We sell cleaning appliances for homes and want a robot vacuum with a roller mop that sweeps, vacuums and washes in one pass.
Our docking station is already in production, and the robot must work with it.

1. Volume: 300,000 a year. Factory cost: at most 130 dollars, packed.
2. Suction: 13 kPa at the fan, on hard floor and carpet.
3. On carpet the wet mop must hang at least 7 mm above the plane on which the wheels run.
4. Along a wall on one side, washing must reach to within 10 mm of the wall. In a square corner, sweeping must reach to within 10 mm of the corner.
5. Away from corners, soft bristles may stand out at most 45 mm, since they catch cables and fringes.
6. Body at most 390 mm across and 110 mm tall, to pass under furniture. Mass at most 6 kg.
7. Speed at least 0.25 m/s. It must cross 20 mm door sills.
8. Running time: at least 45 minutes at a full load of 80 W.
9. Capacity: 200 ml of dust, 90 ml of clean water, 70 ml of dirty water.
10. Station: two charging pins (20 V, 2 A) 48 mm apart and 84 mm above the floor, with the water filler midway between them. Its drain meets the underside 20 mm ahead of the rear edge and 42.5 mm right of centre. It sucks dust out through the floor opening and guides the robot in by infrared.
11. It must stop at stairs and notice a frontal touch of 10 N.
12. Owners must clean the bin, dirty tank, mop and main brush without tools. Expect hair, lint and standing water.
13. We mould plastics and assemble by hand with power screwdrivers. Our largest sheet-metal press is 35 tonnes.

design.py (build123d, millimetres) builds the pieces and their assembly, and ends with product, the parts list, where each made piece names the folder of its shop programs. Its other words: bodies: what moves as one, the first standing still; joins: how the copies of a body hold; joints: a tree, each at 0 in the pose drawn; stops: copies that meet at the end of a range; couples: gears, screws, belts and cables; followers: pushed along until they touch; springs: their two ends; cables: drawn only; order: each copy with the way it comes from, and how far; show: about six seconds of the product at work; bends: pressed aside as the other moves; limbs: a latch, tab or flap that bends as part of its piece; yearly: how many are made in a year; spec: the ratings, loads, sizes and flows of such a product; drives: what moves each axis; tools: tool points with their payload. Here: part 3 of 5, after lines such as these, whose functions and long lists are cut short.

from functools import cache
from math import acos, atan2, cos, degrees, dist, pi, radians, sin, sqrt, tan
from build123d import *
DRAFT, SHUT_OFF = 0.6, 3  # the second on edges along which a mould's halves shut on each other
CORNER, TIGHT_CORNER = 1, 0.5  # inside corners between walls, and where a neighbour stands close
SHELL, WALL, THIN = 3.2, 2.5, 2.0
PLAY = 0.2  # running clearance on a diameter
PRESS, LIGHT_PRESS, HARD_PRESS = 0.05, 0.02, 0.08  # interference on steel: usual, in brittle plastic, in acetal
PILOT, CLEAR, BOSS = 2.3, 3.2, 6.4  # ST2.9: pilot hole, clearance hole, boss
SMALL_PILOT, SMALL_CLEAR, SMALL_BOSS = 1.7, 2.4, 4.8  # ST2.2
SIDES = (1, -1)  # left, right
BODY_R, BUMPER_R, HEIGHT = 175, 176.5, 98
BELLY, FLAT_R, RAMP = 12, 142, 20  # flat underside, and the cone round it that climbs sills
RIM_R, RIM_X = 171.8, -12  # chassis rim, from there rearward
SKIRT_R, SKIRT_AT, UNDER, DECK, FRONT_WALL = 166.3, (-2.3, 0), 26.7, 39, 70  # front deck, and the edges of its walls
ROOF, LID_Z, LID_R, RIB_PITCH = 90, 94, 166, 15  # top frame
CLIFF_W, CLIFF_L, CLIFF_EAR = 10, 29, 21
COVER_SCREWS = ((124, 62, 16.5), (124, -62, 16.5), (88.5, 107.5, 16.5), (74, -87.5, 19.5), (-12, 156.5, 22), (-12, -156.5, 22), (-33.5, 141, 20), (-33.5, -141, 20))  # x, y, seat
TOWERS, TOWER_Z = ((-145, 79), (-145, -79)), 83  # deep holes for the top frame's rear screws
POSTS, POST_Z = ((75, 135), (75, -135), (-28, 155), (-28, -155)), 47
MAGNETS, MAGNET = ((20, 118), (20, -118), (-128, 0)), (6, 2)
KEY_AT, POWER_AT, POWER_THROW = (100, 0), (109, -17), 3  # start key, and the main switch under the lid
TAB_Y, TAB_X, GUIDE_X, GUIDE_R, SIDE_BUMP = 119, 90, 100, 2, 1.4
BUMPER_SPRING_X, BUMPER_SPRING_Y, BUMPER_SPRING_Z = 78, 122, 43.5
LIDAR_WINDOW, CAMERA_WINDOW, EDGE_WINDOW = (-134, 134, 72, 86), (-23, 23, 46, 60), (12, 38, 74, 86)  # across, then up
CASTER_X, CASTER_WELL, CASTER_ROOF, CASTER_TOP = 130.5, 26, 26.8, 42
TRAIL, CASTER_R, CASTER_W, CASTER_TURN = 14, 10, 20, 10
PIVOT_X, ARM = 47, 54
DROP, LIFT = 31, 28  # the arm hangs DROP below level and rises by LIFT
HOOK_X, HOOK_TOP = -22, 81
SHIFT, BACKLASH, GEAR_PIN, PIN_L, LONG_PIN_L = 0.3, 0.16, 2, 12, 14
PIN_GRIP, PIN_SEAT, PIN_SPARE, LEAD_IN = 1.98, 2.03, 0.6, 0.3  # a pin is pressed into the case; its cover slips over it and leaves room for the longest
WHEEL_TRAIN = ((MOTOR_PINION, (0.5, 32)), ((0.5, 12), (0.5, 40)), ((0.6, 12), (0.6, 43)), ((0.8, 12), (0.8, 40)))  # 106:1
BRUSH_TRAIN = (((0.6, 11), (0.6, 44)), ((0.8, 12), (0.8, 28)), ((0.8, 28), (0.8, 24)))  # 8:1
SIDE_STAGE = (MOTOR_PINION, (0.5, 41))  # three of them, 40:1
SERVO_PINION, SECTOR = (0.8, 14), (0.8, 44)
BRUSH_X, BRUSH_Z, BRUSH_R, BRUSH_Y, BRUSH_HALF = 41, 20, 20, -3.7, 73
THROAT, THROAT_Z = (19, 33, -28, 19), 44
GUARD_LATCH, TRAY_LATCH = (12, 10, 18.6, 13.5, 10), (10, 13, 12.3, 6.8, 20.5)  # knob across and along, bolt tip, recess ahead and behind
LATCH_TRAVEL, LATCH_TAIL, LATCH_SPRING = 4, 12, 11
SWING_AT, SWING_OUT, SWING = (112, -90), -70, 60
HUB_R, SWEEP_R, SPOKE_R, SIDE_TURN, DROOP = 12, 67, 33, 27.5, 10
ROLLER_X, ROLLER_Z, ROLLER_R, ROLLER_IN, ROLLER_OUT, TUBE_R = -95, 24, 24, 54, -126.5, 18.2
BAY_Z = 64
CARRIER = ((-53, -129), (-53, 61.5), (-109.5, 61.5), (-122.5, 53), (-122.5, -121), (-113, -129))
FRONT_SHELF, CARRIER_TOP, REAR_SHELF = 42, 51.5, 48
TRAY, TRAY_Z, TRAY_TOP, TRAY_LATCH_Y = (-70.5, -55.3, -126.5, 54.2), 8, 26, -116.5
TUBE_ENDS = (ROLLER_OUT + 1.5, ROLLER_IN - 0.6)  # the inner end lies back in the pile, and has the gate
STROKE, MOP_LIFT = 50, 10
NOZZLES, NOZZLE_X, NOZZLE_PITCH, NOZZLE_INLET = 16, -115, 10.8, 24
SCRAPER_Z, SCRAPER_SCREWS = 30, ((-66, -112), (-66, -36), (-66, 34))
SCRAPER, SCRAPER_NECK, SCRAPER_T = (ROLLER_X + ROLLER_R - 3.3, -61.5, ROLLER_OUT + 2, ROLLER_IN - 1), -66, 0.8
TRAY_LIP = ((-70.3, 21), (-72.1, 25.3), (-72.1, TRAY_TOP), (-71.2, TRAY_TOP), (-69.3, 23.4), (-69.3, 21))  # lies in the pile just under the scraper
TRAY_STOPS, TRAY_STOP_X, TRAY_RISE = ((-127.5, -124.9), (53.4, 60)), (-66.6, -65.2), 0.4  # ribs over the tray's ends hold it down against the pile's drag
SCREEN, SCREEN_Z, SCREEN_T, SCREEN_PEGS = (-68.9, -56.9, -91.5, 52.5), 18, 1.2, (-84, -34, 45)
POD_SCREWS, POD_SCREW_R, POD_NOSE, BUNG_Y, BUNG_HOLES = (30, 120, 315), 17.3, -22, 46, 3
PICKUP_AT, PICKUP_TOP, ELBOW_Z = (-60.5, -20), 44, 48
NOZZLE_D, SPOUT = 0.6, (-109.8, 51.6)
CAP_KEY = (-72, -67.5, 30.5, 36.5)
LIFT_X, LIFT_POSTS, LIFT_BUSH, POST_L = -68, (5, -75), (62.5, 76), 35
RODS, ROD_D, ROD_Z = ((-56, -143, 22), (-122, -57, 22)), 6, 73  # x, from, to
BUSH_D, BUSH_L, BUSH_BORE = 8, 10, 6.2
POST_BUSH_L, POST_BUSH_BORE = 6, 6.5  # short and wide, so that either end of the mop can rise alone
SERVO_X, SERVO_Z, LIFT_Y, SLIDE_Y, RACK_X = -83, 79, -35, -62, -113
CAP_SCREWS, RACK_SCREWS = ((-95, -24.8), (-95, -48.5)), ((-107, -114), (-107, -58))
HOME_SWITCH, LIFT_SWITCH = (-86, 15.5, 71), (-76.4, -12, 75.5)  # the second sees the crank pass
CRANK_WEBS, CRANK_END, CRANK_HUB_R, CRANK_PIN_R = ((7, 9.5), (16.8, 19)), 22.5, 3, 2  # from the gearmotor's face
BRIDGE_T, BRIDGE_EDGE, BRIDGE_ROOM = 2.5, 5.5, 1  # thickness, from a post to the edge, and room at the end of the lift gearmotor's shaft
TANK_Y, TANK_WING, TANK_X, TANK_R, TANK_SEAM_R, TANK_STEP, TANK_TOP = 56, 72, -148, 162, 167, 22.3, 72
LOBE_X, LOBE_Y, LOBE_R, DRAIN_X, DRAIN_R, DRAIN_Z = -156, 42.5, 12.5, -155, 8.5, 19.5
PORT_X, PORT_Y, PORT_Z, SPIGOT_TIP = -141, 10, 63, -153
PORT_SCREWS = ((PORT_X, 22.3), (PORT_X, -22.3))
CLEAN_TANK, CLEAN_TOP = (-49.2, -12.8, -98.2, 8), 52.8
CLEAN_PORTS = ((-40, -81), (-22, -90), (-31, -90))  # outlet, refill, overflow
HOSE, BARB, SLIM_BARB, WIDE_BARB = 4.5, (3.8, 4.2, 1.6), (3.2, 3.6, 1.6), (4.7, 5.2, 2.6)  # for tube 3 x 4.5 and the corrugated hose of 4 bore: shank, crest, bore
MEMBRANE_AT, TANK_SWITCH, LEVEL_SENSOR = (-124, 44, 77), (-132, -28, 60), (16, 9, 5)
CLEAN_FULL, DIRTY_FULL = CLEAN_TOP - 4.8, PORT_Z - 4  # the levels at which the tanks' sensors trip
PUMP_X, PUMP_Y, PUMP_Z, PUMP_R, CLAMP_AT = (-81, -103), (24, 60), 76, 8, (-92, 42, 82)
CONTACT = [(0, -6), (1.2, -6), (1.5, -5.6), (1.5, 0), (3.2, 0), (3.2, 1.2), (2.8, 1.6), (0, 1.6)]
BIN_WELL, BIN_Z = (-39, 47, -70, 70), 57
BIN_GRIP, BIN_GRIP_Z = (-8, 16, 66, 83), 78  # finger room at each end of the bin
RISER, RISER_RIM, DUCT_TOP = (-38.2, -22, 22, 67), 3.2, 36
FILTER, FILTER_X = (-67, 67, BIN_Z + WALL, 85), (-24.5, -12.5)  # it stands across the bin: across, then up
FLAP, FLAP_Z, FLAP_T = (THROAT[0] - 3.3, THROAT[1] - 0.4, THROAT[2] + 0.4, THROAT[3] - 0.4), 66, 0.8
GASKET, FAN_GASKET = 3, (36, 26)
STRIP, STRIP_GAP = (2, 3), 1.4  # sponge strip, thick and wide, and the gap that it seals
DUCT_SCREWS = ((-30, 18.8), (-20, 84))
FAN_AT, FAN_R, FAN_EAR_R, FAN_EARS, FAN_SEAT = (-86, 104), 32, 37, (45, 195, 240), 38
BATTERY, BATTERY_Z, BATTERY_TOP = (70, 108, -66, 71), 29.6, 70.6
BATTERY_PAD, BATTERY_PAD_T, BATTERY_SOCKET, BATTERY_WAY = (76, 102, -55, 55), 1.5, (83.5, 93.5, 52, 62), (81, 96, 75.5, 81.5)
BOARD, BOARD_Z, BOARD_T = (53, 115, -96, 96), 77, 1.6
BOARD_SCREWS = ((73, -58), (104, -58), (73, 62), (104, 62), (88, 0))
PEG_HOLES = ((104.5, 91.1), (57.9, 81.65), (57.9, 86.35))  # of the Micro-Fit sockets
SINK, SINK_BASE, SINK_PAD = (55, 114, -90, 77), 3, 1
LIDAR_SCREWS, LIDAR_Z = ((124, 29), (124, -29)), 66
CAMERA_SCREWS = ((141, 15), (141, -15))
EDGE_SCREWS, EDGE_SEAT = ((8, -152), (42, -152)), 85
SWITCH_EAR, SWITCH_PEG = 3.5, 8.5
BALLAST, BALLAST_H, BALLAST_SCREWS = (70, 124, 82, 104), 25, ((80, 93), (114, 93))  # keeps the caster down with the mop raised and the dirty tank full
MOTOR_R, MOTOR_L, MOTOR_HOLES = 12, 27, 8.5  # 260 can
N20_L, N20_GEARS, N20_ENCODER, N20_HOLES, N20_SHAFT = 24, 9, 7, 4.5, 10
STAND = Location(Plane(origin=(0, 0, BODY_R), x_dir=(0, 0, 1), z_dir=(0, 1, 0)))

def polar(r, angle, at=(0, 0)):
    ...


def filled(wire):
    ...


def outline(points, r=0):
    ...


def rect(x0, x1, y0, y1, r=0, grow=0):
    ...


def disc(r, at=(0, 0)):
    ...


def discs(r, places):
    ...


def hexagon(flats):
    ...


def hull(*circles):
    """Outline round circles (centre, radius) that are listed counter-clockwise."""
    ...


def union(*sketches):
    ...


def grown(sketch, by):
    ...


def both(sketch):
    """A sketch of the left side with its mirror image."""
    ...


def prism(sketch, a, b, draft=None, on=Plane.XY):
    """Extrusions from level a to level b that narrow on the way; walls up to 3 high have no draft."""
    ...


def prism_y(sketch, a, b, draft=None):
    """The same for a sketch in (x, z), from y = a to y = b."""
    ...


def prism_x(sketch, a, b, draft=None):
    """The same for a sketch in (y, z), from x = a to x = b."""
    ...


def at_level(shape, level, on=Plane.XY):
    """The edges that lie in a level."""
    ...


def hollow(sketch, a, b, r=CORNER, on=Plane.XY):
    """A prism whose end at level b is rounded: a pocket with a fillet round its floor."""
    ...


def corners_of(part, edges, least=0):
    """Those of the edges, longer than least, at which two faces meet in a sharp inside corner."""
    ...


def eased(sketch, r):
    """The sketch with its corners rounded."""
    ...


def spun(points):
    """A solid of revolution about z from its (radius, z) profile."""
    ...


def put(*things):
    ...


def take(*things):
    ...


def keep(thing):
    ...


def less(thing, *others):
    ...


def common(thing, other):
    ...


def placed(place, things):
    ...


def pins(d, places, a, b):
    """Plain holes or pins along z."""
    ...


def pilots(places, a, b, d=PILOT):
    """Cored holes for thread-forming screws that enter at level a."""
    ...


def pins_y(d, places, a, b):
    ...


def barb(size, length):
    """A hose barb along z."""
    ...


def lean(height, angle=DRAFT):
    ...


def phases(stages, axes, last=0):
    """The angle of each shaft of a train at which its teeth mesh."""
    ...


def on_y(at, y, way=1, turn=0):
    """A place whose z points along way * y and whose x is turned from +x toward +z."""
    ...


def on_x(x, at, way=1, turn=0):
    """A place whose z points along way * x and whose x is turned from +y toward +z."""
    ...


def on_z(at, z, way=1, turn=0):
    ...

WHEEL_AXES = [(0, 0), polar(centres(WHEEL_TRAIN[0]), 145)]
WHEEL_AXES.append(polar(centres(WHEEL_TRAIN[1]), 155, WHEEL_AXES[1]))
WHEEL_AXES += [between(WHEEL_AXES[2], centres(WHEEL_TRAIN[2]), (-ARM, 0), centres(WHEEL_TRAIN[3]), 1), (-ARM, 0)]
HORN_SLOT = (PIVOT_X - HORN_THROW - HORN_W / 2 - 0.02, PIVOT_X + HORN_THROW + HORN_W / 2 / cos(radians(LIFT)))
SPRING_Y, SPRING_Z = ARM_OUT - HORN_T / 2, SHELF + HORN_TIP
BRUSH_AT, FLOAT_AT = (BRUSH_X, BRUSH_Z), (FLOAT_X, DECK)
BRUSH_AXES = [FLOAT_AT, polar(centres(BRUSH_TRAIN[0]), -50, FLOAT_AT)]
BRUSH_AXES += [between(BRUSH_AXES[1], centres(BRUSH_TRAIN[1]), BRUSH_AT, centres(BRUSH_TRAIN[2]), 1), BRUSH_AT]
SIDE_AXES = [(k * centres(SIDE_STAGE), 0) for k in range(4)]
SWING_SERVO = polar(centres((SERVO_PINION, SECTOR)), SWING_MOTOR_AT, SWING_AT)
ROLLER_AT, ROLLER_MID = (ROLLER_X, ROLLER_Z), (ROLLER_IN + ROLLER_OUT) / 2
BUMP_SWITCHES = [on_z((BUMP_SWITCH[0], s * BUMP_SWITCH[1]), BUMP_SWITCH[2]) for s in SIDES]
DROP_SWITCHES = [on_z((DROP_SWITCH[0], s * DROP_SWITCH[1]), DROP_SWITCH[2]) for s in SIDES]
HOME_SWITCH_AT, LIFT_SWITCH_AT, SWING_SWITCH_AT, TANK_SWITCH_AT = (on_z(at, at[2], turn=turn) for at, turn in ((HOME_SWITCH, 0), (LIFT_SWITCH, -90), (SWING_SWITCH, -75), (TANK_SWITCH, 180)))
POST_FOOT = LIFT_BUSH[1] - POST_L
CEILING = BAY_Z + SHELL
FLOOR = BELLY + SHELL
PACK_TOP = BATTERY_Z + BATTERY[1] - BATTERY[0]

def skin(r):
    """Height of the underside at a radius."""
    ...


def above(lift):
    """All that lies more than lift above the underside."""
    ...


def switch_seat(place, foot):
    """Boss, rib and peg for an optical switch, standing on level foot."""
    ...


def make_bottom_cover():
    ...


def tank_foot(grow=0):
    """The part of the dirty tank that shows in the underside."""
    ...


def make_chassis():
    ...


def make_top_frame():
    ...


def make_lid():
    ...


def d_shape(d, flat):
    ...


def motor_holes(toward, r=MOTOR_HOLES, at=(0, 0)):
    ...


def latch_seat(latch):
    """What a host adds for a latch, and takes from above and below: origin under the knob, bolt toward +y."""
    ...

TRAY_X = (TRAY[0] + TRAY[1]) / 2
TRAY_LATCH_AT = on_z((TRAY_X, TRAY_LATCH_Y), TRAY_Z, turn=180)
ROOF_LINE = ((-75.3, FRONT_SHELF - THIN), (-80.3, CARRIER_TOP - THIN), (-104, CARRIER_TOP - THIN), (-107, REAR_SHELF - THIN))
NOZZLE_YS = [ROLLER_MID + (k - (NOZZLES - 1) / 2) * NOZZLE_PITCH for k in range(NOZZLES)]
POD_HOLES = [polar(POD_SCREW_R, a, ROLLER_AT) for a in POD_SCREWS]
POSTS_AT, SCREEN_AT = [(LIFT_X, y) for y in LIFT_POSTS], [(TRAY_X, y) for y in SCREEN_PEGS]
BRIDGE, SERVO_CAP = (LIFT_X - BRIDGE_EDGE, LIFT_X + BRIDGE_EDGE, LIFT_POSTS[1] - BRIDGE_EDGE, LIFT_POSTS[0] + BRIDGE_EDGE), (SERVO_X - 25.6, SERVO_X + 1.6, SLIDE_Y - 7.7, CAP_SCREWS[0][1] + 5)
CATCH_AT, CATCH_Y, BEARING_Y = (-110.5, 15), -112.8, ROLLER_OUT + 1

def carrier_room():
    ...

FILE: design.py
@cache
def make_carrier():
    section = outline([(-50, TRAY_Z), (-50, FRONT_SHELF), (-74, FRONT_SHELF), (-79, CARRIER_TOP), (-105, CARRIER_TOP), (-108, REAR_SHELF), (-126, REAR_SHELF), (-126, BELLY), (-114, BELLY), (-109, TRAY_Z)])
    with BuildPart() as carrier:
        put(common(prism(outline(CARRIER), TRAY_Z, CARRIER_TOP), prism_y(section, -150, 70, 0)))
        fillet(corners_of(carrier, at_level(carrier, FRONT_SHELF)), CORNER)
        fillet(corners_of(carrier, at_level(carrier, REAR_SHELF)), TIGHT_CORNER)
        take(carrier_room())
        fillet(corners_of(carrier, carrier.edges()), CORNER)
        put(prism(discs(SMALL_BOSS / 2, SCRAPER_SCREWS), FRONT_SHELF - 1, SCRAPER_Z), prism(disc(3.4, PICKUP_AT), FRONT_SHELF - 1, TRAY_Z + 3.5), prism(disc(3.4, PICKUP_AT), FRONT_SHELF - 1, PICKUP_TOP),
            prism(discs(4.6, POSTS_AT), POST_FOOT, POST_FOOT - THIN), prism([rect(*TRAY_STOP_X, *span) for span in TRAY_STOPS], FRONT_SHELF - 1, TRAY_TOP + TRAY_RISE),
            prism([rect(-93, -91, y - 3, y + 3) for y in (-90, 10)], CARRIER_TOP - 1, BAY_Z - MOP_LIFT - 0.1))
        take(pilots(SCRAPER_SCREWS, SCRAPER_Z, FRONT_SHELF - 1.5, SMALL_PILOT), pins(3.9, [PICKUP_AT], PICKUP_TOP - 6, PICKUP_TOP), prism(disc(1.9, PICKUP_AT), PICKUP_TOP - 6, 29), prism(disc(1.95, PICKUP_AT), TRAY_Z + 3.5, 29.2), pins(CLEAR, POSTS_AT, 38, 44),
             pins(6.1, POSTS_AT, POST_FOOT, 44), pins(NOZZLE_D, [(NOZZLE_X, y) for y in NOZZLE_YS], 44, 50), prism(rect(-98, -92, 52.5, 58, 1), CARRIER_TOP - 2.5, CARRIER_TOP + 0.5), catch_pocket())
        take(pins_y(SMALL_CLEAR, POD_HOLES, 58, 63), prism_y([bolt_window(), rect(*CAP_KEY)], -130, -126, 0))
    return carrier.part


def catch_pocket():
    return prism(rect(-124, -119.5, CATCH_Y, CATCH_Y + 3.9), 18.3, 10, -SHUT_OFF)


def bolt_window():
    return rect(TRAY_X - 5.3, TRAY_X + 5.3, TRAY_Z + 5.5, TRAY_Z + 10.2)


@cache
def make_nozzle_bar():
    """The water channel over the sixteen nozzles."""
    with BuildPart() as bar:
        put(prism(grown(nozzle_channel(), 1.4), REAR_SHELF, REAR_SHELF + 3), prism(rect(NOZZLE_X - 2.9, SPOUT[0] + 1.75, NOZZLE_INLET - 6, NOZZLE_INLET), REAR_SHELF, REAR_SHELF + 5.7))
        put(placed(on_y(SPOUT, NOZZLE_INLET), barb(SLIM_BARB, 8)))
        take(nozzle_rooms(), pins_y(SLIM_BARB[2], [SPOUT], NOZZLE_INLET - 2, NOZZLE_INLET + 8))
    return bar.part


def nozzle_channel():
    return rect(NOZZLE_X - 1.7, NOZZLE_X + 1.7, NOZZLE_YS[0] - 1.5, NOZZLE_YS[-1] + 1.5)


def nozzle_rooms():
    return prism(nozzle_channel(), REAR_SHELF, REAR_SHELF + 1.8) + prism(rect(NOZZLE_X - 1.5, SPOUT[0] + 0.95, NOZZLE_INLET - 4.6, NOZZLE_INLET - 1.4), REAR_SHELF, REAR_SHELF + 4.6)


def scraper_corners():
    (x0, x1, y0, y1), (_, y) = SCRAPER, PICKUP_AT
    return [(x0, y0), (x1, y0), (x1, y - 5), (SCRAPER_NECK, y - 5), (SCRAPER_NECK, y + 5), (x1, y + 5), (x1, y1), (x0, y1)]


@cache
def make_scraper():
    blank = outline(scraper_corners(), 0.6)
    with BuildPart() as scraper:
        put(prism(blank - discs(SMALL_CLEAR / 2, SCRAPER_SCREWS), SCRAPER_Z - SCRAPER_T, SCRAPER_Z))
    return scraper.part


def bolt_way():
    """The notch for the latch's bolt in the tray's end wall; its edges lean"""
    half = TRAY_LATCH[0] / 2 + 0.4
    return prism(rect(TRAY_X - half, TRAY_X + half, TRAY[2] - 6, TRAY[2] + 1.6), TRAY_Z + 5.5, TRAY_TOP + 1, -SHUT_OFF)


@cache
def make_tray():
    box, *room = latch_seat(TRAY_LATCH)
    with BuildPart() as tray:
        put(prism(rect(*TRAY, 1.5), TRAY_TOP, TRAY_Z), prism(rect(TRAY_X - 5, TRAY_X + 5, TRAY[3] - 1, TRAY[3] + 2), TRAY_TOP - THIN, TRAY_TOP))
        take(hollow(rect(*TRAY, 0.8, -1.3), TRAY_TOP, TRAY_Z + 1.5, TIGHT_CORNER))
        put(common(placed(TRAY_LATCH_AT, box), prism(rect(*TRAY, 1, -0.6), TRAY_TOP, TRAY_Z)), prism(rect(TRAY[0] + 0.8, TRAY[1] - 0.8, TRAY[2] + 0.8, TRAY_LATCH_Y - 7), TRAY_Z + 1, TRAY_Z + 9.9))
        take(placed(TRAY_LATCH_AT, room), bolt_way(), prism_y(outline([*TRAY_LIP[3:5], (TRAY_X, TRAY_LIP[4][1]), (TRAY_X, TRAY_TOP)]), *SCRAPER[2:], 0))
        put(prism_y(outline(TRAY_LIP), *SCRAPER[2:], 0), prism(discs(1.7, SCREEN_AT), TRAY_Z + 1, SCREEN_Z), pins(2, SCREEN_AT, SCREEN_Z, SCREEN_Z + SCREEN_T + 0.5))
    return tray.part


@cache
def make_screen():
    """Keeps hair and lint from the pickup, and comes out with the tray."""
    (x0, x1, y0, y1), (px, py), pitch = SCREEN, PICKUP_AT, 2.5
    rows = [y0 + pitch * k for k in range(1, int((y1 - y0) / pitch))]
    slots = [rect(x0 + 1.6, x1 - 1.6, y - 0.5, y + 0.5) for y in rows if abs(y - py + 1) > 6.5 and all(abs(y - peg) > 2.7 for peg in SCREEN_PEGS)]
    with BuildPart() as screen:
        put(prism(rect(*SCREEN, 0.6), SCREEN_Z, SCREEN_Z + SCREEN_T))
        take(prism(slots + [rect(px - 3.6, x1 + 1, py - 5.7, py + 3.6)], SCREEN_Z, SCREEN_Z + SCREEN_T), pins(2 - 2 * PRESS, SCREEN_AT, SCREEN_Z, SCREEN_Z + SCREEN_T))
    return screen.part


@cache
def make_motor_pod():
    """Stands inside the roller and holds its gearmotor between a lip seal and a bung; the room behind the bung drains."""
    plate = union(disc(19.8, ROLLER_AT) & rect(-109.8, 0, 0, 60), rect(-85, -56, TRAY_Z, TRAY_TOP - 1))
    ribs = [rect(15, 19.5, -0.7, 0.7).moved(Pos(*ROLLER_AT) * Rot(0, 0, a)) for a in (255, 280)]
    with BuildPart() as pod:
        put(prism_y(plate, 57.3, 60), prism_y(union(discs(SMALL_BOSS / 2, POD_HOLES), ribs), 57.3, ROLLER_IN + 0.4, 1), prism_y(disc(16.1, ROLLER_AT), 57.3, 48))
        put(prism_y(disc(15.2, ROLLER_AT), 48, POD_NOSE), prism_y(disc(5.4, ROLLER_AT), POD_NOSE, POD_NOSE - 2.4), prism_y(rect(TRAY_X - 6, TRAY_X + 6, TRAY_TOP - 4.1, TRAY_TOP - 2.1), 57.3, TRAY[3] + 0.3))
        take(prism_y(disc(13.4, ROLLER_AT), 60, POD_NOSE + 2), pins_y(7.1, [ROLLER_AT], POD_NOSE - 1, 0), pins_y(8 - PRESS, [ROLLER_AT], POD_NOSE - 3, POD_NOSE - 0.3),
             pins_y(CLEAR, motor_holes(0, MOTOR_HOLES, ROLLER_AT), POD_NOSE - 3, 0), pins_y(SMALL_PILOT, POD_HOLES, ROLLER_IN, 60), prism_y(rect(-97, -93, 35, 46), 60, ROLLER_IN + 1.4), prism_y(rect(-96.5, -93.5, 3, 12), 60, 58.5))
        take(prism_x(outline([(59.5 + lean(TRAY_Z), 0), (62, 0), (62, 50), (59.5 - lean(50 - TRAY_Z), 50)]), -125, -50, 0),  # lies on the carrier's drafted wall
             prism(outline([(-107.4, 60), (-113.6, 56), (-120, 56), (-120, 60)]), 0, 50, 0))
    return pod.part


def tube_bores():
    """The roller's pieces are drawn about z, which is the robot's y."""
    [room] = less(prism(disc(16.5), ROLLER_IN, ROLLER_MID + 1), prism(disc(7), ROLLER_MID, ROLLER_MID + 10))
    inner = [room.fillet(CORNER, at_level(room, ROLLER_MID + 1)), *hollow(eased(hexagon(9.4), TIGHT_CORNER + 0.1), ROLLER_MID + 10, ROLLER_MID + 1, TIGHT_CORNER - 0.1)]
    return inner, hollow(disc(16.5), TUBE_ENDS[0], ROLLER_MID - 1) + prism(disc(16.5 + LEAD_IN), TUBE_ENDS[0], TUBE_ENDS[0] + 2 * LEAD_IN, 45)


@cache
def make_roller_tube():
    with BuildPart() as tube:
        put(prism(disc(TUBE_R), *TUBE_ENDS, 0))
        take(tube_bores())
    return tube.part


@cache
def make_pile():
    with BuildPart() as pile:
        put(prism(disc(ROLLER_R), ROLLER_OUT, ROLLER_IN, 0))
        fillet(pile.edges().filter_by(GeomType.CIRCLE), 3)
        take(prism(disc(TUBE_R + 0.03), ROLLER_OUT, ROLLER_IN, 0))
    return pile.part


DOG, DOG_L, DOG_BORE = eased(hexagon(9), TIGHT_CORNER), 9, eased(d_shape(4.04, 3.54), 0.2)


@cache
def make_roller_dog():
    """Sintered, and bonded on the whole flat of the gearmotor's D shaft; z = 0 is its outer end."""
    with BuildPart() as dog:
        put(prism(DOG, 0, DOG_L, 0))
        take(prism(DOG_BORE, 0, DOG_L, 0))
    return dog.part


@cache
def make_roller_plug():
    """Its flange stands clear of the pile, and has the gate."""
    end = TUBE_ENDS[0]
    with BuildPart() as plug:
        put(prism(disc(TUBE_R - 0.6), end, end - 1.4), prism(disc(16.45), end, end + 7))
        fillet(corners_of(plug, plug.edges()), LEAD_IN)
        take(hollow(disc(14.8) - disc(8.3), end + 7, end + 0.4), pins(11.4, [(0, 0)], end - 1.4, BEARING_Y), pins(13 - PRESS, [(0, 0)], BEARING_Y, BEARING_Y + 5), pins(13.3, [(0, 0)], BEARING_Y + 5, end + 7))
    return plug.part


@cache
def make_roller_cap():
    top = [(x + dx, z - 0.15) for (x, z), dx in zip(ROOF_LINE, (-0.3, -0.2, 0.1, 0.1))]
    shape = union(disc(19, ROLLER_AT), disc(3.6, CATCH_AT), rect(-80, *CAP_KEY[1:], 0, -0.15), outline([(-77, 26), *top, (-112, top[-1][1]), (-113, 28)]))
    with BuildPart() as cap:
        put(prism_y(shape, -129, ROLLER_OUT - 0.5), prism_y(disc(4, ROLLER_AT), ROLLER_OUT - 0.5, BEARING_Y), pins_y(6 + LIGHT_PRESS, [ROLLER_AT], BEARING_Y, BEARING_Y + 4.9))
        take(prism_y(disc(PILOT / 2 + 0.04, ROLLER_AT), BEARING_Y + 5, -127.5), pins_y(3.05, [CATCH_AT], -130, -126))
    return cap.part


@cache
def make_roller_catch():
    """The blue tab by which the roller is pulled out; its barb slopes at 40 degrees and lets go at 15 N."""
    arm = [(-119.1, CATCH_Y + 3.5), (-120.1, CATCH_Y + 3.5), (-121.3, CATCH_Y + 1.2), (-121.3, CATCH_Y + 0.9), (-120.4, CATCH_Y - 0.2), (-120.4, -123.4), (-123, -123.4), (-121, -127), (-115.5, -131.4), (-107.5, -131.4), (-107.5, -129), (-115.2, -129), (-119.1, -125.3)]
    with BuildPart() as catch:
        put(prism(outline(arm), CATCH_AT[1], CATCH_AT[1] + 3), prism(outline(arm), CATCH_AT[1], CATCH_AT[1] - 2.8), pins_y(3, [CATCH_AT], -130, -127.1))
    return catch.part


ROD_BUSHES = ((RODS[0][0], LIFT_POSTS[1] - 7, 1), (RODS[0][0], 12, -1), (RODS[1][0], 12, -1))  # x, outer end, way in


@cache
def make_carriage():
    """The gearmotors' pockets are open behind, for their encoders; two saddles carry the crank."""
    posts, low, high = POSTS_AT, ROD_Z - 1.5, SERVO_Z - 5
    near, far = SERVO_X + CRANK_WEBS[0][0] - 0.3, SERVO_X + CRANK_WEBS[1][1] + 0.3
    motors = ((SERVO_X, LIFT_Y, -1), (SERVO_X - N20_L, SLIDE_Y, 1))  # face, axis, the way to its tail
    pockets = [rect(x - way * 0.1, x + way * (N20_L + 2), y - 6.15, y + 6.15) for x, y, way in motors]
    walls = [rect(x - way * 1.7, x + way * N20_L, y - 7.75, y + 7.75) for x, y, way in motors]
    ledges = [rect(x + way * (N20_GEARS + 0.15), x + way * (N20_L - 1), y + s * 4.9, y + s * 6.5) for x, y, way in motors for s in SIDES]  # behind the corners of the gearbox
    saddles = [less(prism(rect(a, b, LIFT_Y - 5.5, LIFT_Y + 5.5), high, SERVO_Z + 1), prism_x(disc(r, (LIFT_Y, SERVO_Z)), a - 1, b + 1, 0), prism(rect(a - 1, b + 1, LIFT_Y - r, LIFT_Y + r), SERVO_Z, SERVO_Z + 2))
               for a, b, r in ((near - 2.4, near - 0.1, CRANK_HUB_R + 0.05), (far + 0.1, -60.4, CRANK_PIN_R + 0.05))]
    plan = union(rect(-109.2, -60.3, -71, -19), rect(-76, -60.3, -81.5, 12), rect(-80.5, -70, -20, -8), rect(RODS[1][0] + 4.3, -60.3, 2.5, 12)) - rect(near, far, LIFT_Y - 9, LIFT_Y + 9)
    with BuildPart() as carriage:
        put(prism(plan, ROD_Z, low, 2), prism(plan, ROD_Z, high, 2), prism(walls + [rect(x - 3.2, x + 3.2, y - 3.2 - 3.2 * (y < LIFT_Y), y + 3.2 + 3.2 * (y < LIFT_Y), 1) for x, y in CAP_SCREWS], high, SERVO_Z + 5))
        take(prism(pockets, SERVO_Z + 5, high), prism([rect(x - 3, x + 3, y - 2.4, y + 2.4) for x, y, _ in motors], SERVO_Z + 5, SERVO_Z - 2.4), pilots(CAP_SCREWS, SERVO_Z + 5, high))
        put(prism(ledges, high, high + 1.1), saddles, switch_seat(LIFT_SWITCH_AT, high), prism(disc(BOSS / 2 - 0.3, LIFT_SWITCH), low, LIFT_SWITCH[2] - 6))
        put([prism(discs(5.3, posts), ROD_Z, z, DRAFT) for z in LIFT_BUSH], [pins_y(BUSH_D + 2.6, [(x, ROD_Z)], y, y + BUSH_L * way) for x, y, way in ROD_BUSHES])
        take(prism(discs(3.65, posts), LIFT_BUSH[0], LIFT_BUSH[1] - POST_BUSH_L), [placed(on_z(at, LIFT_BUSH[1], -1), bush_seat(POST_BUSH_L)) for at in posts], rod_bores(), pilots([LIFT_SWITCH], LIFT_SWITCH[2], low - 3))
    return carriage.part


def bush_seat(length=BUSH_L):
    """z = 0 is its mouth; it grips at the far end."""
    return [spun([(0, 0), (BUSH_D / 2 - 0.04 + length / 100, 0), (BUSH_D / 2 - 0.04, length), (0, length)])]


def rod_bores():
    return [placed(on_y((x, ROD_Z), y, way), bush_seat()) for x, y, way in ROD_BUSHES]


@cache
def make_servo_cap():
    with BuildPart() as cap:
        put(prism(rect(*SERVO_CAP, 2) - discs(CLEAR / 2, CAP_SCREWS), SERVO_Z + 5, SERVO_Z + 7))
    return cap.part


@cache
def make_crank():
    """Its pin lifts the bridge between two journals, so that the gearmotor only turns it; z = 0 is the gearmotor's face."""
    pin, (near, far) = (MOP_LIFT / 2, 0), CRANK_WEBS
    with BuildPart() as crank:
        put([prism(hull(((0, 0), CRANK_HUB_R), (pin, 2.6)), *web) for web in CRANK_WEBS], pins(2 * CRANK_HUB_R, [(0, 0)], 2.2, near[0]))
        put(pins(2 * CRANK_PIN_R, [pin], near[1], far[0]), pins(2 * CRANK_PIN_R, [(0, 0)], far[1], CRANK_END))
        take(crank_bore())
    return crank.part


def crank_bore(start=0):
    return prism(d_shape(3 - HARD_PRESS, 2.5 - HARD_PRESS), start, N20_SHAFT, 0)


def bridge_corners():
    """It is waisted where the crank's outer web passes, and set back from the gearmotor's shaft and the switch."""
    (x0, x1, y0, y1), waist, back = BRIDGE, SERVO_X + CRANK_WEBS[1][0] - 0.3, SERVO_X + N20_SHAFT + BRIDGE_ROOM
    return [(x0, y0), (x1, y0), (x1, LIFT_Y - 15), (waist, LIFT_Y - 9), (waist, LIFT_Y + 9), (x1, LIFT_Y + 15), (x1, y1), (x0, y1),
            (x0, LIFT_SWITCH[1] + 10), (back, LIFT_SWITCH[1] + 4), (back, LIFT_Y - 9), (x0, LIFT_Y - 15)]


@cache
def make_bridge():
    with BuildPart() as bridge:
        put(prism(outline(bridge_corners(), 2) - discs(CLEAR / 2, POSTS_AT), LIFT_BUSH[1], LIFT_BUSH[1] + BRIDGE_T))
    return bridge.part


@cache
def make_rack():
    m, z = SERVO_PINION
    pitch, line, flank = pi * m, SERVO_Z - m * (z / 2 + SHIFT), tan(radians(20))
    half, gaps = (pitch / 2 + BACKLASH * m) / 2, []
    for k in range(-22, 3):
        y = SLIDE_Y + k * pitch
        gaps += [(y - half - m * flank, line + m), (y - half + 1.25 * m * flank, line - 1.25 * m), (y + half - 1.25 * m * flank, line - 1.25 * m), (y + half + m * flank, line + m)]
    y0, y1 = gaps[0][0] - 0.6, gaps[-1][0] + 0.6
    with BuildPart() as rack:
        put(prism_x(outline([(y0 - 1, CEILING), (y0 - 1, line + m), *gaps, (y1 + 1, line + m), (y1 + 1, CEILING)]), RACK_X - 3, RACK_X + 3, 0))
        keep(prism(rect(RACK_X - 1.9, RACK_X + 1.9, y0, y1), CEILING, SERVO_Z))
        put(prism([hull(((x, y), 2.8), ((RACK_X + 1, y), 2.8)) - disc(SMALL_CLEAR / 2, (x, y)) for x, y in RACK_SCREWS], CEILING, CEILING + THIN))
    return rack.part


def rod(length):
    with BuildPart() as bar:
        Cylinder(ROD_D / 2, length, align=(Align.CENTER, Align.CENTER, Align.MIN))
    return bar.part


@cache
def make_front_rod():
    return rod(RODS[0][2] - RODS[0][1])


@cache
def make_rear_rod():
    return rod(RODS[1][2] - RODS[1][1])


# ---------------------------------------------------------------- water

TANK_OUT = BODY_R - 0.4
DRAIN_AT, PORTS, PORT_BARBS = (DRAIN_X, -LOBE_Y), [(s * PORT_Y, PORT_Z) for s in SIDES], (WIDE_BARB, BARB)


def tank_plan(inset=0):
    return union(disc(TANK_OUT - inset) & rect(-190, TANK_X - inset, inset - TANK_Y, TANK_Y - inset), both(disc(LOBE_R + 0.4 - inset, (LOBE_X, LOBE_Y))))


def tank_room():
    sump = (tank_foot(-2.4) & disc(TANK_OUT - 2.8)) & rect(-190, 0, -TANK_Y + 2.7, TANK_Y - 2.7)
    return hollow(eased(tank_plan(THIN), STRIP_GAP), TANK_TOP, TANK_STEP + THIN) + common(prism(sump, TANK_STEP + THIN + CORNER, BELLY), above(THIN))


def tank_pad():
    """The flat of the rear face."""
    return rect(-21, 21, 28, 70, 3)


@cache
def make_dirty_tank():
    wings = both((disc(TANK_OUT - 0.05) - disc(BODY_R - 2.9)) & rect(-190, 0, TANK_Y - 2, TANK_WING))
    inner = LOBE_Y - LOBE_R
    seams = union((disc(TANK_SEAM_R + 0.3) - disc(TANK_SEAM_R - 0.3)) & rect(-190, TANK_X, -inner, inner), rect(-190, -TANK_R, -inner - 0.3, 0.3 - inner) & disc(RIM_R - 1.5))
    with BuildPart() as tank:
        put(common(prism(eased(tank_plan(), CORNER), TANK_TOP, BELLY), above(0)), prism(wings, TANK_TOP, skin(RIM_R) + 0.4), prism_x(tank_pad(), -172, -BODY_R))
        fillet(corners_of(tank, [e for e in tank.edges() if (e @ 0.5).X > 1 - TANK_SEAM_R], 40), TIGHT_CORNER)
        take(prism(rect(-190, -140, -TANK_Y - 0.1, TANK_Y + 0.1) - tank_foot(-0.1) - (disc(190) - disc(BODY_R - 2.6)), BELLY, TANK_STEP))
        take(tank_room(), less(prism(seams, BELLY, 30, 0), above(0.4)))
        put(common(prism(disc(DRAIN_R + 2.4, DRAIN_AT), BELLY, TANK_STEP + THIN), above(1)))
        take(prism(disc(DRAIN_R + 0.15, DRAIN_AT), BELLY, DRAIN_Z + 1), prism(disc(DRAIN_R - 0.02, DRAIN_AT), DRAIN_Z + 1, DRAIN_Z + THIN + 1.3, DRAFT), pins(10, [DRAIN_AT], BELLY, 30),
             prism_x(discs(4, PORTS), TANK_X + 1, TANK_X - 3, 0), prism_x([rect(-15, 15, z, z + 1.6, 0.7) for z in (42, 47, 52)], -BODY_R - 1, -BODY_R + 0.6))
    return tank.part


@cache
def make_dirty_tank_lid():
    """It plugs in on a sponge seal and pulls off by its tab, for rinsing; in the robot the frame above and the vacuum keep it on."""
    with BuildPart() as lid:
        put(prism(union(tank_plan(), rect(TANK_X - 2, TANK_X + 3, -5, 5, 1.5)), TANK_TOP, TANK_TOP + THIN), prism(tank_plan(THIN + STRIP_GAP) - tank_plan(THIN + STRIP_GAP + 1.5), TANK_TOP, TANK_TOP - 3.8))
    return lid.part


@cache
def make_drain_cap():
    spokes = [rect(0, DRAIN_R - 1, -0.6, 0.6).moved(Rot(0, 0, 60 * k + 10)) for k in range(6)]
    with BuildPart() as cap:
        put(prism(union(disc(DRAIN_R) - disc(DRAIN_R - 1.8), disc(2.8), spokes) - disc(1.2), 0, THIN))
    return cap.part


def port_bores():
    return [prism(disc(size[2] / 2, (PORT_X, y)), PORT_Z + 11, PORT_Z - 1.8) for (y, _), size in zip(PORTS, PORT_BARBS)], pilots(PORT_SCREWS, 19, 29)


@cache
def make_port_block():
    """Its two spigots plug into the dirty tank: water in, air out."""
    span = PORT_SCREWS[0][1]
    with BuildPart() as block:
        put(prism_x(outline([(-span, 19), (span, 19), (span, 30), (PORT_Y + 2, PORT_Z), (-PORT_Y - 2, PORT_Z), (-span, 30)]), PORT_X - 1.4, PORT_X + 1.4))
        put(pins(BOSS, PORT_SCREWS, 19, 31), pins(7, [(PORT_X, y) for y, _ in PORTS], PORT_Z - 3.5, PORT_Z + 4), prism_x(discs(2.55, PORTS), PORT_X, SPIGOT_TIP))
        put([placed(Pos(PORT_X, y, z + 4), barb(size, 7)) for (y, z), size in zip(PORTS, PORT_BARBS)])
        take(port_bores(), prism_x(discs(1.45, PORTS), SPIGOT_TIP, PORT_X))
    return block.part


@cache
def make_clean_tank():
    with BuildPart() as tank:
        put(prism(rect(*CLEAN_TANK, 3), CLEAN_TOP, FLOOR))
        take(hollow(rect(*CLEAN_TANK, 1.5, -THIN), CLEAN_TOP, FLOOR + THIN))
    return tank.part


@cache
def make_clean_tank_lid():
    top = CLEAN_TOP + THIN
    with BuildPart() as lid:
        put(prism(rect(*CLEAN_TANK, 3), CLEAN_TOP, top), prism(rect(*CLEAN_TANK, 1.5, -2.15) - rect(*CLEAN_TANK, 0.5, -3.5), CLEAN_TOP, CLEAN_TOP - 1.5))
        put([placed(on_z(at, top), barb(BARB, 6)) for at in CLEAN_PORTS], prism(disc(3, CLEAN_PORTS[0]), CLEAN_TOP, FLOOR + 4))  # the outlet draws from the bottom
        take(prism(discs(BARB[2] / 2, CLEAN_PORTS), top + 6, 45), prism(disc(1.62, CLEAN_PORTS[0]), FLOOR + 4, 45.2))
    return lid.part


@cache
def make_pump_clamp():
    x, y, z = CLAMP_AT
    with BuildPart() as clamp:
        put(prism_y(outline([(x - 16, z), (x + 16, z), (x + 16, z + 4), (x + 5, z + 4), (x + 4, z + 2.2), (x - 4, z + 2.2), (x - 5, z + 4), (x - 16, z + 4)]), y - 5, y + 5, 0))
        keep(prism(rect(x - 15.5, x + 15.5, y - 4.5, y + 4.5, 1.5), z, z + 5))
        take(pins_y(2 * PUMP_R - PRESS, [(px, PUMP_Z) for px in PUMP_X], *PUMP_Y), pins(CLEAR, [(x, y)], z, z + 5))
    return clamp.part


# ---------------------------------------------------------------- air

def duct_plan(inset=0):
    return union(rect(-44, -13.4, 13, 90, 4 - inset, -inset), hull(((-38, 76), 13.3 - inset), (FAN_AT, 13.3 - inset)), disc(19 - inset, FAN_AT))


@cache
def make_duct():
    """With the chassis floor it forms the way from the filter to the fan."""
    top = BIN_Z - THIN
    with BuildPart() as duct:
        put(common(prism(duct_plan(), FLOOR, DUCT_TOP), above(SHELL)), prism(rect(*RISER, 2), DUCT_TOP - 1, top))
        fillet(corners_of(duct, at_level(duct, DUCT_TOP)), CORNER)
        take(hollow(duct_plan(THIN), FLOOR - 1, DUCT_TOP - THIN, TIGHT_CORNER), prism(rect(*RISER, 1, -THIN), DUCT_TOP - 3, top - THIN))
        take(prism(rect(*RISER, 1, -RISER_RIM), top - 2.5, top + 0.5), pins(26, [FAN_AT], DUCT_TOP - 3, DUCT_TOP), pins(CLEAR, DUCT_SCREWS, DUCT_TOP - 3, DUCT_TOP))
    return duct.part


@cache
def make_riser_gasket():
    with BuildPart() as gasket:
        put(prism(rect(*RISER, 2, -0.2) - rect(*RISER, 1, 0.2 - RISER_RIM), BIN_Z - THIN, BIN_Z - THIN + GASKET))
    return gasket.part


@cache
def make_fan_gasket():
    with BuildPart() as gasket:
        put(prism(disc(FAN_GASKET[0] / 2) - disc(FAN_GASKET[1] / 2), 0, GASKET))
    return gasket.part


BIN_LIP = 0.3 + WALL + STRIP_GAP


@cache
def make_bin():
    """220 ml ahead of the filter."""
    floor, rear, front = BIN_Z + WALL, FILTER_X[0] - 0.1, FILTER_X[1] + 0.1
    guides = [both(rect(x, x + way * THIN, FILTER[1] - 3, FILTER[1] + 1)) for x, way in ((rear, -1), (front, 1))]
    with BuildPart() as dust_bin:
        put(hollow(rect(*BIN_WELL, 4, -0.3), ROOF, BIN_Z, TIGHT_CORNER))
        take(prism(rect(*BIN_WELL, 2.5, -0.3 - WALL), ROOF, floor), prism(rect(*BIN_WELL, 3.3, -2), ROOF, ROOF - 1.6, 30))
        put(prism(rect(FLAP[0] + 1.6, *THROAT[1:], 2, 1.7), floor - 1, FLAP_Z), prism(guides, floor - 1, FILTER[3] - 1), prism(rect(BIN_WELL[0] + 2, rear, -0.8, 0.8), floor - 1, floor + 12))
        fillet(corners_of(dust_bin, at_level(dust_bin, floor)), CORNER)
        take(prism(rect(*THROAT, 1.5), BIN_Z, FLAP_Z + 1), prism(rect(*RISER, 1, -RISER_RIM), BIN_Z, floor + 1))
    return dust_bin.part


@cache
def make_bin_lid():
    """Its cross rib seals on the filter; it pulls off by its tab."""
    middle, tab = sum(FILTER_X) / 2, rect(BIN_GRIP[0] + 4, BIN_GRIP[1] - 4, BIN_WELL[3] - 3, BIN_WELL[3] + 3, 1.5)
    lip = rect(*BIN_WELL, 1.2, -BIN_LIP) - [rect(a, b, BIN_WELL[2] + BIN_LIP + 1.5, BIN_WELL[3] - BIN_LIP - 1.5, 0.5) for a, b in ((BIN_WELL[0] + BIN_LIP + 1.5, middle - 1.5), (middle + 1.5, BIN_WELL[1] - BIN_LIP - 1.5))]
    with BuildPart() as lid:
        put(prism(union(rect(*BIN_WELL, 4, -0.3), tab), ROOF, LID_Z - PLAY), prism(lip, ROOF, FILTER[3]))
    return lid.part


@cache
def make_flap():
    """Shuts the bin's inlet at rest. The fan bends it up; the station, which empties the bin through the brush opening, bends it down."""
    with BuildPart() as flap:
        put(prism(rect(*FLAP, 1.5), FLAP_Z, FLAP_Z + FLAP_T))
    return flap.part


# ---------------------------------------------------------------- electrics

@cache
def make_main_board():
    with BuildPart() as board:
        put(prism(rect(*BOARD, 3) - discs(CLEAR / 2, BOARD_SCREWS) - discs(1.5, PEG_HOLES), 0, BOARD_T))
    return board.part


def sink_section():
    x0, x1, *_ = SINK
    top = BOARD_Z - 0.8 * SINK_PAD
    pitch, root = (x1 - x0 - THIN) / 12, top - SINK_BASE
    fins = [p for x in [x0 + pitch * k for k in range(12)] for p in ((x + THIN, BATTERY_TOP), (x + THIN, root), (x + pitch, root), (x + pitch, BATTERY_TOP))]
    return [(x0, BATTERY_TOP), *fins, (x1, BATTERY_TOP), (x1, top), (x0, top)]


SINK_HOLES = [(x, y) for x, y in BOARD_SCREWS if y < SINK[3]]


@cache
def make_heat_sink():
    with BuildPart() as sink:
        put(prism_y(outline(sink_section()), *SINK[2:], 0))
        take(pins(6.8, SINK_HOLES, BATTERY_TOP, BOARD_Z))
    return sink.part


@cache
def make_thermal_pad():
    with BuildPart() as pad:
        put(prism(rect(*SINK, 1) - discs(3.5, SINK_HOLES), BOARD_Z - SINK_PAD, BOARD_Z))
    return pad.part


@cache
def make_battery_pad():
    with BuildPart() as pad:
        put(prism(rect(*BATTERY_PAD, 2), PACK_TOP, PACK_TOP + BATTERY_PAD_T))
    return pad.part


@cache
def make_contact():
    """Charging stud; z = 0 is the face under its head."""
    with BuildPart() as stud:
        put(spun(CONTACT))
    return stud.part


@cache
def make_ballast():
    with BuildPart() as block:
        put(prism(rect(*BALLAST) - discs(1.7, BALLAST_SCREWS), DECK, DECK + BALLAST_H, 0))
    return block.part



def single(*things, holes=()):
    with BuildPart() as part:
        put(things)
        if holes:
            take(holes)
    return part.part

@cache
def make_screw(d, length, head, high, tapping=True):
    tip = [(0.1 * d, -length), (d / 2, 0.8 * d - length)] if tapping else [(0.38 * d, -length), (d / 2, 0.12 * d - length)]
    cross = union(rect(-0.27 * head, 0.27 * head, -0.06 * head, 0.06 * head), rect(-0.06 * head, 0.06 * head, -0.27 * head, 0.27 * head))
    return single(spun([(0, -length), *tip, (d / 2, 0), (head / 2, 0), (head / 2, 0.5 * high), (0.31 * head, high), (0, high)]), holes=prism(cross, high, 0.45 * high, 0))


@cache
def make_dowel(d, length):
    return single(spun([(0, 0), (0.4 * d, 0), (d / 2, d / 10), (d / 2, length - d / 10), (0.4 * d, length), (0, length)]))


@cache
def make_tube(outer, bore, length):
    """Coil springs, bushes, washers, seals and bearing rings."""
    return single(prism(disc(outer / 2) - disc(bore / 2), 0, length, 0))


@cache
def make_bush(bore, length):
    return single(spun([(bore / 2 + LEAD_IN, 0), (BUSH_D / 2, 0), (BUSH_D / 2, length), (bore / 2 + LEAD_IN, length), (bore / 2, length - LEAD_IN), (bore / 2, LEAD_IN)]))


def outer_ring(size):
    bore, outside, width = size
    return make_tube(outside, (2 * bore + outside) / 3 + 0.1, width)


def inner_ring(size):
    bore, outside, width = size
    return make_tube((2 * bore + outside) / 3, bore, width)


def coil(spring, length):
    return make_tube(spring[0], spring[0] - 2 * spring[1], length)


@cache
def make_disc(d, length):
    return single(prism(disc(d / 2), 0, length, 0))


@cache
def make_clip():
    return single(prism(disc(3.5) - disc(1.6) - outline([(0, -1.3), (4, -2.2), (4, 2.2), (0, 1.3)]), 0, 0.6))


@cache
def make_can(r, length, boss, shaft, holes, thread, encoder=False):
    """A can motor's case; its front face is z = 0."""
    tail = [prism(disc(r - 1), -length, -length - 1.2), prism(rect(-4, 4, 5.5, 10), -length - 1.2, -length - 2.8)] if encoder else prism([rect(s * 7, s * 9, -1.2, 1.2) for s in SIDES], -length, -length - 3)
    return single(spun([(0, -length), (r, -length), (r, -1), (r - 1, 0), (boss / 2, 0), (boss / 2, 1.6), (0, 1.6)]), tail,
                  holes=pins(shaft + 0.1, [(0, 0)], -length - 2, 2) + pins(2 * r - 8, [(0, 0)], -length + 4, -5) + pins(thread, [(0, holes), (0, -holes)], -4, 0))


@cache
def make_rotor(r, length, shaft, out, encoder=False):
    magnet = prism(disc(4.5), -length - 1.5, -length - 2.8) if encoder else []
    return single(pins(shaft, [(0, 0)], -length - 2 * encoder, out), pins(2 * r - 8.6, [(0, 0)], -length + 4.2, -5.2), magnet)


@cache
def make_n20():
    """N20 gearmotor, with its two M1.6 holes, and the Hall board and magnet on its tail."""
    encoder = [pins(4, [(0, 0)], -N20_L - 1, -N20_L), prism(rect(-6, 6, -4.8, 4.8), -N20_L - 2.2, -N20_L - 1), pins(9, [(0, 0)], -N20_L - N20_ENCODER, -N20_L - 2.2)]
    return single(prism(rect(-6, 6, -5, 5), -N20_GEARS, 0, 0), prism(disc(6) & rect(-6, 6, -5, 5), -N20_L, -N20_GEARS, 0), pins(4, [(0, 0)], 0, 0.7), encoder,
                  holes=pins(3.1, [(0, 0)], -6, 1) + pins(1.6, [(N20_HOLES, 0), (-N20_HOLES, 0)], -2.5, 0))


@cache
def make_n20_shaft():
    return single(pins(3, [(0, 0)], -5.9, 2), prism(d_shape(3, 2.5), 2, N20_SHAFT, 0))


@cache
def make_roller_motor():
    return single(spun([(0, -62), (12.2, -62), (12.2, -31), (12.5, -31), (12.5, 0), (3.5, 0), (3.5, 2), (0, 2)]), holes=pins(4.1, [(0, 0)], -10, 2) + pins(3, [(0, MOTOR_HOLES), (0, -MOTOR_HOLES)], -5.5, 0))


@cache
def make_roller_shaft():
    return single(pins(4, [(0, 0)], -9.9, 4.8), prism(d_shape(4, 3.5), 4.8, 14, 0))


@cache
def make_fan():
    """Volute, motor and driver board of the blower; z = 0 is its inlet face."""
    ears = [polar(FAN_EAR_R, a) for a in FAN_EARS]
    room = [prism(union(disc(FAN_R - 1.6), rect(-35, 0, -2.4, 14.4)), WALL, 16.4, 0), pins(25, [(0, 0)], 0, 3), pins(3.1, [(0, 0)], 16, 30)]
    return single(prism(union(disc(FAN_R), rect(-34, 0, -4, 16)), 0, 18, 0), prism([hull((e, 4), (polar(FAN_R - 4, a), 4)) for e, a in zip(ears, FAN_EARS)], 0, THIN),
                  spun([(0, 18), (24, 18), (17, 22), (15, 33), (0, 33)]), prism(rect(-17, 17, -15, 15, 4), 33, 34.6), prism(rect(10, 16, -6, 6), 34.6, 38, 0), holes=room + pins(CLEAR, ears, 0, THIN))


@cache
def make_impeller():
    blades = [outline([(11, -0.5), (26, 7), (25.6, 8), (11, 0.5)]).moved(Rot(0, 0, 40 * k)) for k in range(9)]
    return single(prism(disc(27.5), 13, 14.5), prism(disc(27.5) - disc(12.5), 4.5, 6), prism(blades, 6, 13, 0), pins(3, [(0, 0)], 10, 29.9))


@cache
def make_pump():
    length = PUMP_Y[1] - PUMP_Y[0]
    return single(pins(2 * PUMP_R, [(0, 0)], 0, length), prism(rect(-PUMP_R, PUMP_R, -PUMP_R, PUMP_R, 1.5), length - 9, length, 0), pins(3.4, [(4, 0), (-4, 0)], length, length + 6), holes=pins(2, [(4, 0), (-4, 0)], length - 3, length + 6))


@cache
def make_bung():
    return single(prism(disc(13.5) - discs(0.5, [(s * BUNG_HOLES, 0) for s in SIDES]), 0, 5, 0))


@cache
def make_grommet():
    return single(spun([(2.2, -3.2), (4.2, -3.2), (4.7, -2.2), (4.05, -2.2), (4.05, 0), (5.2, 0), (5.2, 1.4), (3, 1.4), (2.2, 0.6)]))


@cache
def make_refill_valve():
    return single(spun([(2, 1), (5.2, 1), (5.2, 0), (3, 0), (3, -7.5), (1.7, -7.5), (1.7, -14), (1, -14), (1, -4), (2, -3)]))


@cache
def make_nut():
    return single(prism(hexagon(10) - disc(3), 0, 3))


@cache
def make_elbow():
    """z = 0 is its shoulder; the hose leaves along +y."""
    rise = ELBOW_Z - PICKUP_TOP
    return single(pins(3.98, [(0, 0)], -6, 0), pins(6, [(0, 0)], 0, rise + 3), pins_y(4.4, [(0, rise)], 0, 11), holes=pins(2.6, [(0, 0)], -6, rise + 1.5) + pins_y(2.5, [(0, rise)], 0, 11))


@cache
def make_filter():
    """130 by 23 of face, and 350 cm2 of paper behind a washable mesh."""
    (y0, y1, z0, z1), (x0, x1) = FILTER, FILTER_X
    pleats = [rect(y0 + 3.8 + 4.3 * k, y0 + 6.6 + 4.3 * k, z0 + 3, z1 - 3) for k in range(30)]
    tab = prism(rect(x1 - 1.6, x1 - 0.4, -8, 8), z1 - STRIP_GAP, z1 + 3.5, 0)
    return single(prism_x(rect(*FILTER, 0.5, -STRIP_GAP), x0, x1, 0), tab, holes=prism_x(pleats, x0, x1, 0))


@cache
def make_tank_seal():
    lip = tank_plan(THIN + STRIP_GAP)
    return single(prism(filled(lip.face().outer_wire().offset_2d(STRIP[0])) - lip, TANK_TOP - 0.5 - STRIP[1], TANK_TOP - 0.5))


@cache
def make_air_membrane():
    """A disc in a housing, with a barb at each end."""
    return single(pins(13, [(0, 0)], -2, 2), pins(4, [(0, 0)], -4.5, 4.5), [placed(on_z((0, 0), s * 4.5, s), barb(BARB, 6)) for s in SIDES], holes=pins(BARB[2], [(0, 0)], -11, 11))


@cache
def make_level_sensor():
    """z = 0 is the face that is stuck on."""
    wide, high, thick = LEVEL_SENSOR
    return single(prism(rect(-wide / 2, wide / 2, -high / 2, high / 2, 1.5), 0, thick, 0))


@cache
def make_dock_eye():
    """z = 0 is the face of the rear panel."""
    return single(pins(5, [(0, 0)], -2.8, 0), prism(rect(-4, 4, -4, 4, 1), -9, -2.8, 0))


@cache
def make_carpet_sensor():
    return single(spun([(0, 3), (4.4, 3), (6.3, 0), (6.8, 0), (6.8, 11), (0, 11)]))


@cache
def make_main_switch():
    return single(prism(rect(-3.4, 3.4, -6.4, 6.4), 0, 6.4, 0), holes=prism(rect(-1.55, 1.55, -1.5 - POWER_THROW / 2, 1.5 + POWER_THROW / 2), 3, 6.4, 0))


@cache
def make_switch_knob():
    return single(prism(rect(-1.5, 1.5, -1.5, 1.5), 3, LID_Z - 0.3 - BOARD_Z - BOARD_T, 0))


@cache
def make_strip(field, r, inset, z):
    """Sponge strip laid round a rectangle."""
    return single(prism(rect(*field, r + STRIP[0], STRIP[0] - inset) - rect(*field, r, -inset), z, z + STRIP[1]))


@cache
def make_battery():
    """Eight 18650 cells, two by two by two, in a sleeve; the socket for its lead is on its underside, in reach once the bottom cover is off."""
    x0, x1, y0, y1 = BATTERY
    return single(prism_y(rect(x0, x1, BATTERY_Z, PACK_TOP, 9), y0, y1, 0), prism(rect(*BATTERY_SOCKET), BATTERY_Z - 5, BATTERY_Z, 0))


@cache
def make_cliff_sensor():
    """Origin as for its window; its socket is on top."""
    return single(prism(rect(-3.6, 3.6, -13.5, 13.5, 0.8), 1.4, 8, 0), prism(rect(-3.2, 3.2, -8, -3.5), 8, 12, 0), prism(hull(((0, -CLIFF_EAR), 2.6), ((0, -12), 2.6)), 6, 8), pins(4.6, [(0, 7), (0, -7)], -1, 1.4), holes=pins(SMALL_CLEAR, [(0, -CLIFF_EAR)], 0, 9))


@cache
def make_switch():
    """Reflective optical switch; origin under its screw."""
    return single(prism(rect(4, 14, -2.5, 2.5), 0, 6, 0), prism(hull(((0, 0), 3), ((6, 0), 2.4)), 0, SWITCH_EAR, 0), holes=pins(CLEAR, [(0, 0)], 0, SWITCH_EAR) + pins(1.8, [(SWITCH_PEG, 0)], 0, 2.5))


@cache
def make_lidar():
    ears = [hull((at, 4), ((at[0], at[1] / 2), 4)) for at in LIDAR_SCREWS]
    return single(prism(rect(118, 150, -24, 24, 3), LIDAR_Z, LIDAR_Z + 6, 0), prism(ears, LIDAR_Z, LIDAR_Z + THIN), prism(rect(118, 130, -20, 20, 2), LIDAR_Z + 6, LIDAR_Z + 23, 0),
                  pins(42, [(144, 0)], LIDAR_Z, LIDAR_Z + 23), holes=pins(CLEAR, LIDAR_SCREWS, 0, 99))


@cache
def make_camera():
    return single(prism(rect(147, 159, -21, 21, 2), DECK, 61, 0), prism(rect(137, 150, -19.5, 19.5, 3), DECK, DECK + WALL), prism_x([disc(5, (0, 53)), *discs(3, [(s * 15, 53) for s in SIDES])], 159, 164, 0), holes=pins(CLEAR, CAMERA_SCREWS, 0, 99))


@cache
def make_edge_sensor():
    x0, x1, z0, _ = EDGE_WINDOW
    return single(prism(rect(x0 + 0.5, x1 - 0.5, -163, -149, 1), z0 + 1, EDGE_SEAT, 0), prism(hull(*[(at, 3.4) for at in EDGE_SCREWS]), EDGE_SEAT - WALL, EDGE_SEAT), holes=pins(CLEAR, EDGE_SCREWS, 0, 99))


@cache
def make_speaker():
    return single(spun([(0, -2), (12, -0.5), (12, 0), (14, 0), (14, -4), (8, -6), (8, -10), (0, -10)]))


# ---------------------------------------------------------------- places

ARM_AT = STAND * Pos(PIVOT_X, 0, DECK) * Rot(0, -DROP, 0)
SWING_ARM_AT = STAND * on_z(SWING_AT, 0, turn=SWING_OUT)
CASTER_AT = STAND * on_z((CASTER_X, 0), 0, turn=CASTER_TURN)
BRUSH_MID = STAND * on_y(BRUSH_AT, BRUSH_Y)
ROLLER_AXIS = STAND * on_y(ROLLER_AT, 0)
SIDE_BRUSH_AT = SWING_ARM_AT * on_z(SIDE_AXES[3], 0, turn=SIDE_TURN - SWING_OUT)
WHEEL_TURNS, BRUSH_TURNS = phases(WHEEL_TRAIN, WHEEL_AXES), phases(BRUSH_TRAIN, BRUSH_AXES)
SIDE_TURNS = phases([SIDE_STAGE] * 3, SIDE_AXES, SIDE_TURN - SWING_OUT)
SERVO_TURN = phases([(SERVO_PINION, SECTOR)], [SWING_SERVO, SWING_AT], SWING_OUT)[0]
SLIDE_FACE, MOTOR_Y = SERVO_X - N20_L, POD_NOSE + THIN
WHEEL_SPRING = (HOOK_X + 3, HORN_SLOT[0])
HOOKS = [(HOOK_X, s * SPRING_Y) for s in SIDES]
BUMPER_SPRING = (BUMPER_SPRING_X, TAB_X + 0.15)
SWITCHES = [*BUMP_SWITCHES, *DROP_SWITCHES, HOME_SWITCH_AT, SWING_SWITCH_AT, TANK_SWITCH_AT, LIFT_SWITCH_AT]
CLUTCHES = [STAND * on_z(SWING_SERVO, DECK - 3.6, -1, SERVO_TURN), STAND * on_x(SLIDE_FACE - 2.1, (SLIDE_Y, SERVO_Z), -1, -90)]
LEVEL_SENSORS = [on_x(CLEAN_TANK[1] - lean(CLEAN_TOP - CLEAN_FULL), (-30, CLEAN_FULL)) * Rot(DRAFT, 0, 0), on_x(PORT_X - 1.4, (0, DIRTY_FULL), -1, 90)]
LATCH_SPRING_AT = on_y((0, 7.7), -LATCH_TAIL, -1)


def in_arm(side, at, y, way=1, turn=0):
    return ARM_AT * on_y(at, side * y, side * way, turn)


def from_above(places, z):
    return [STAND * on_z(at, z) for at in places]


def from_below(places, z):
    return [STAND * on_z(at, z, -1) for at in places]


if __name__ == "__main__":
    screw, short_screw, small_screw = make_screw(2.9, 9.5, 5.5, 2.41), make_screw(2.9, 6.5, 5.5, 2.41), make_screw(2.2, 6.5, 4.2, 1.83)
    m2, m3, magnet = make_screw(2, 4, 4, 1.6, False), make_screw(3, 6, 5.6, 2.4, False), make_disc(*MAGNET)
    gear_pin, long_pin = make_dowel(GEAR_PIN, PIN_L), make_dowel(GEAR_PIN, LONG_PIN_L)
    assembly = Compound(children=[
        STAND * make_chassis(),  # Chassis-1
        STAND * make_bottom_cover(),  # Bottom cover-1
        *[STAND * on_z((x, y), seat, -1) * screw for x, y, seat in COVER_SCREWS],  # Cover screw
        STAND * make_top_frame(),  # Top frame-1
        *[at * screw for at in from_above(POSTS, POST_Z + THIN) + from_below(TOWERS, TOWER_Z - THIN)],  # Frame screw
        STAND * make_lid(),  # Lid-1
        *[at * magnet for at in from_above(MAGNETS, LID_Z - MAGNET[1]) + from_above(MAGNETS, LID_Z)],  # Magnet
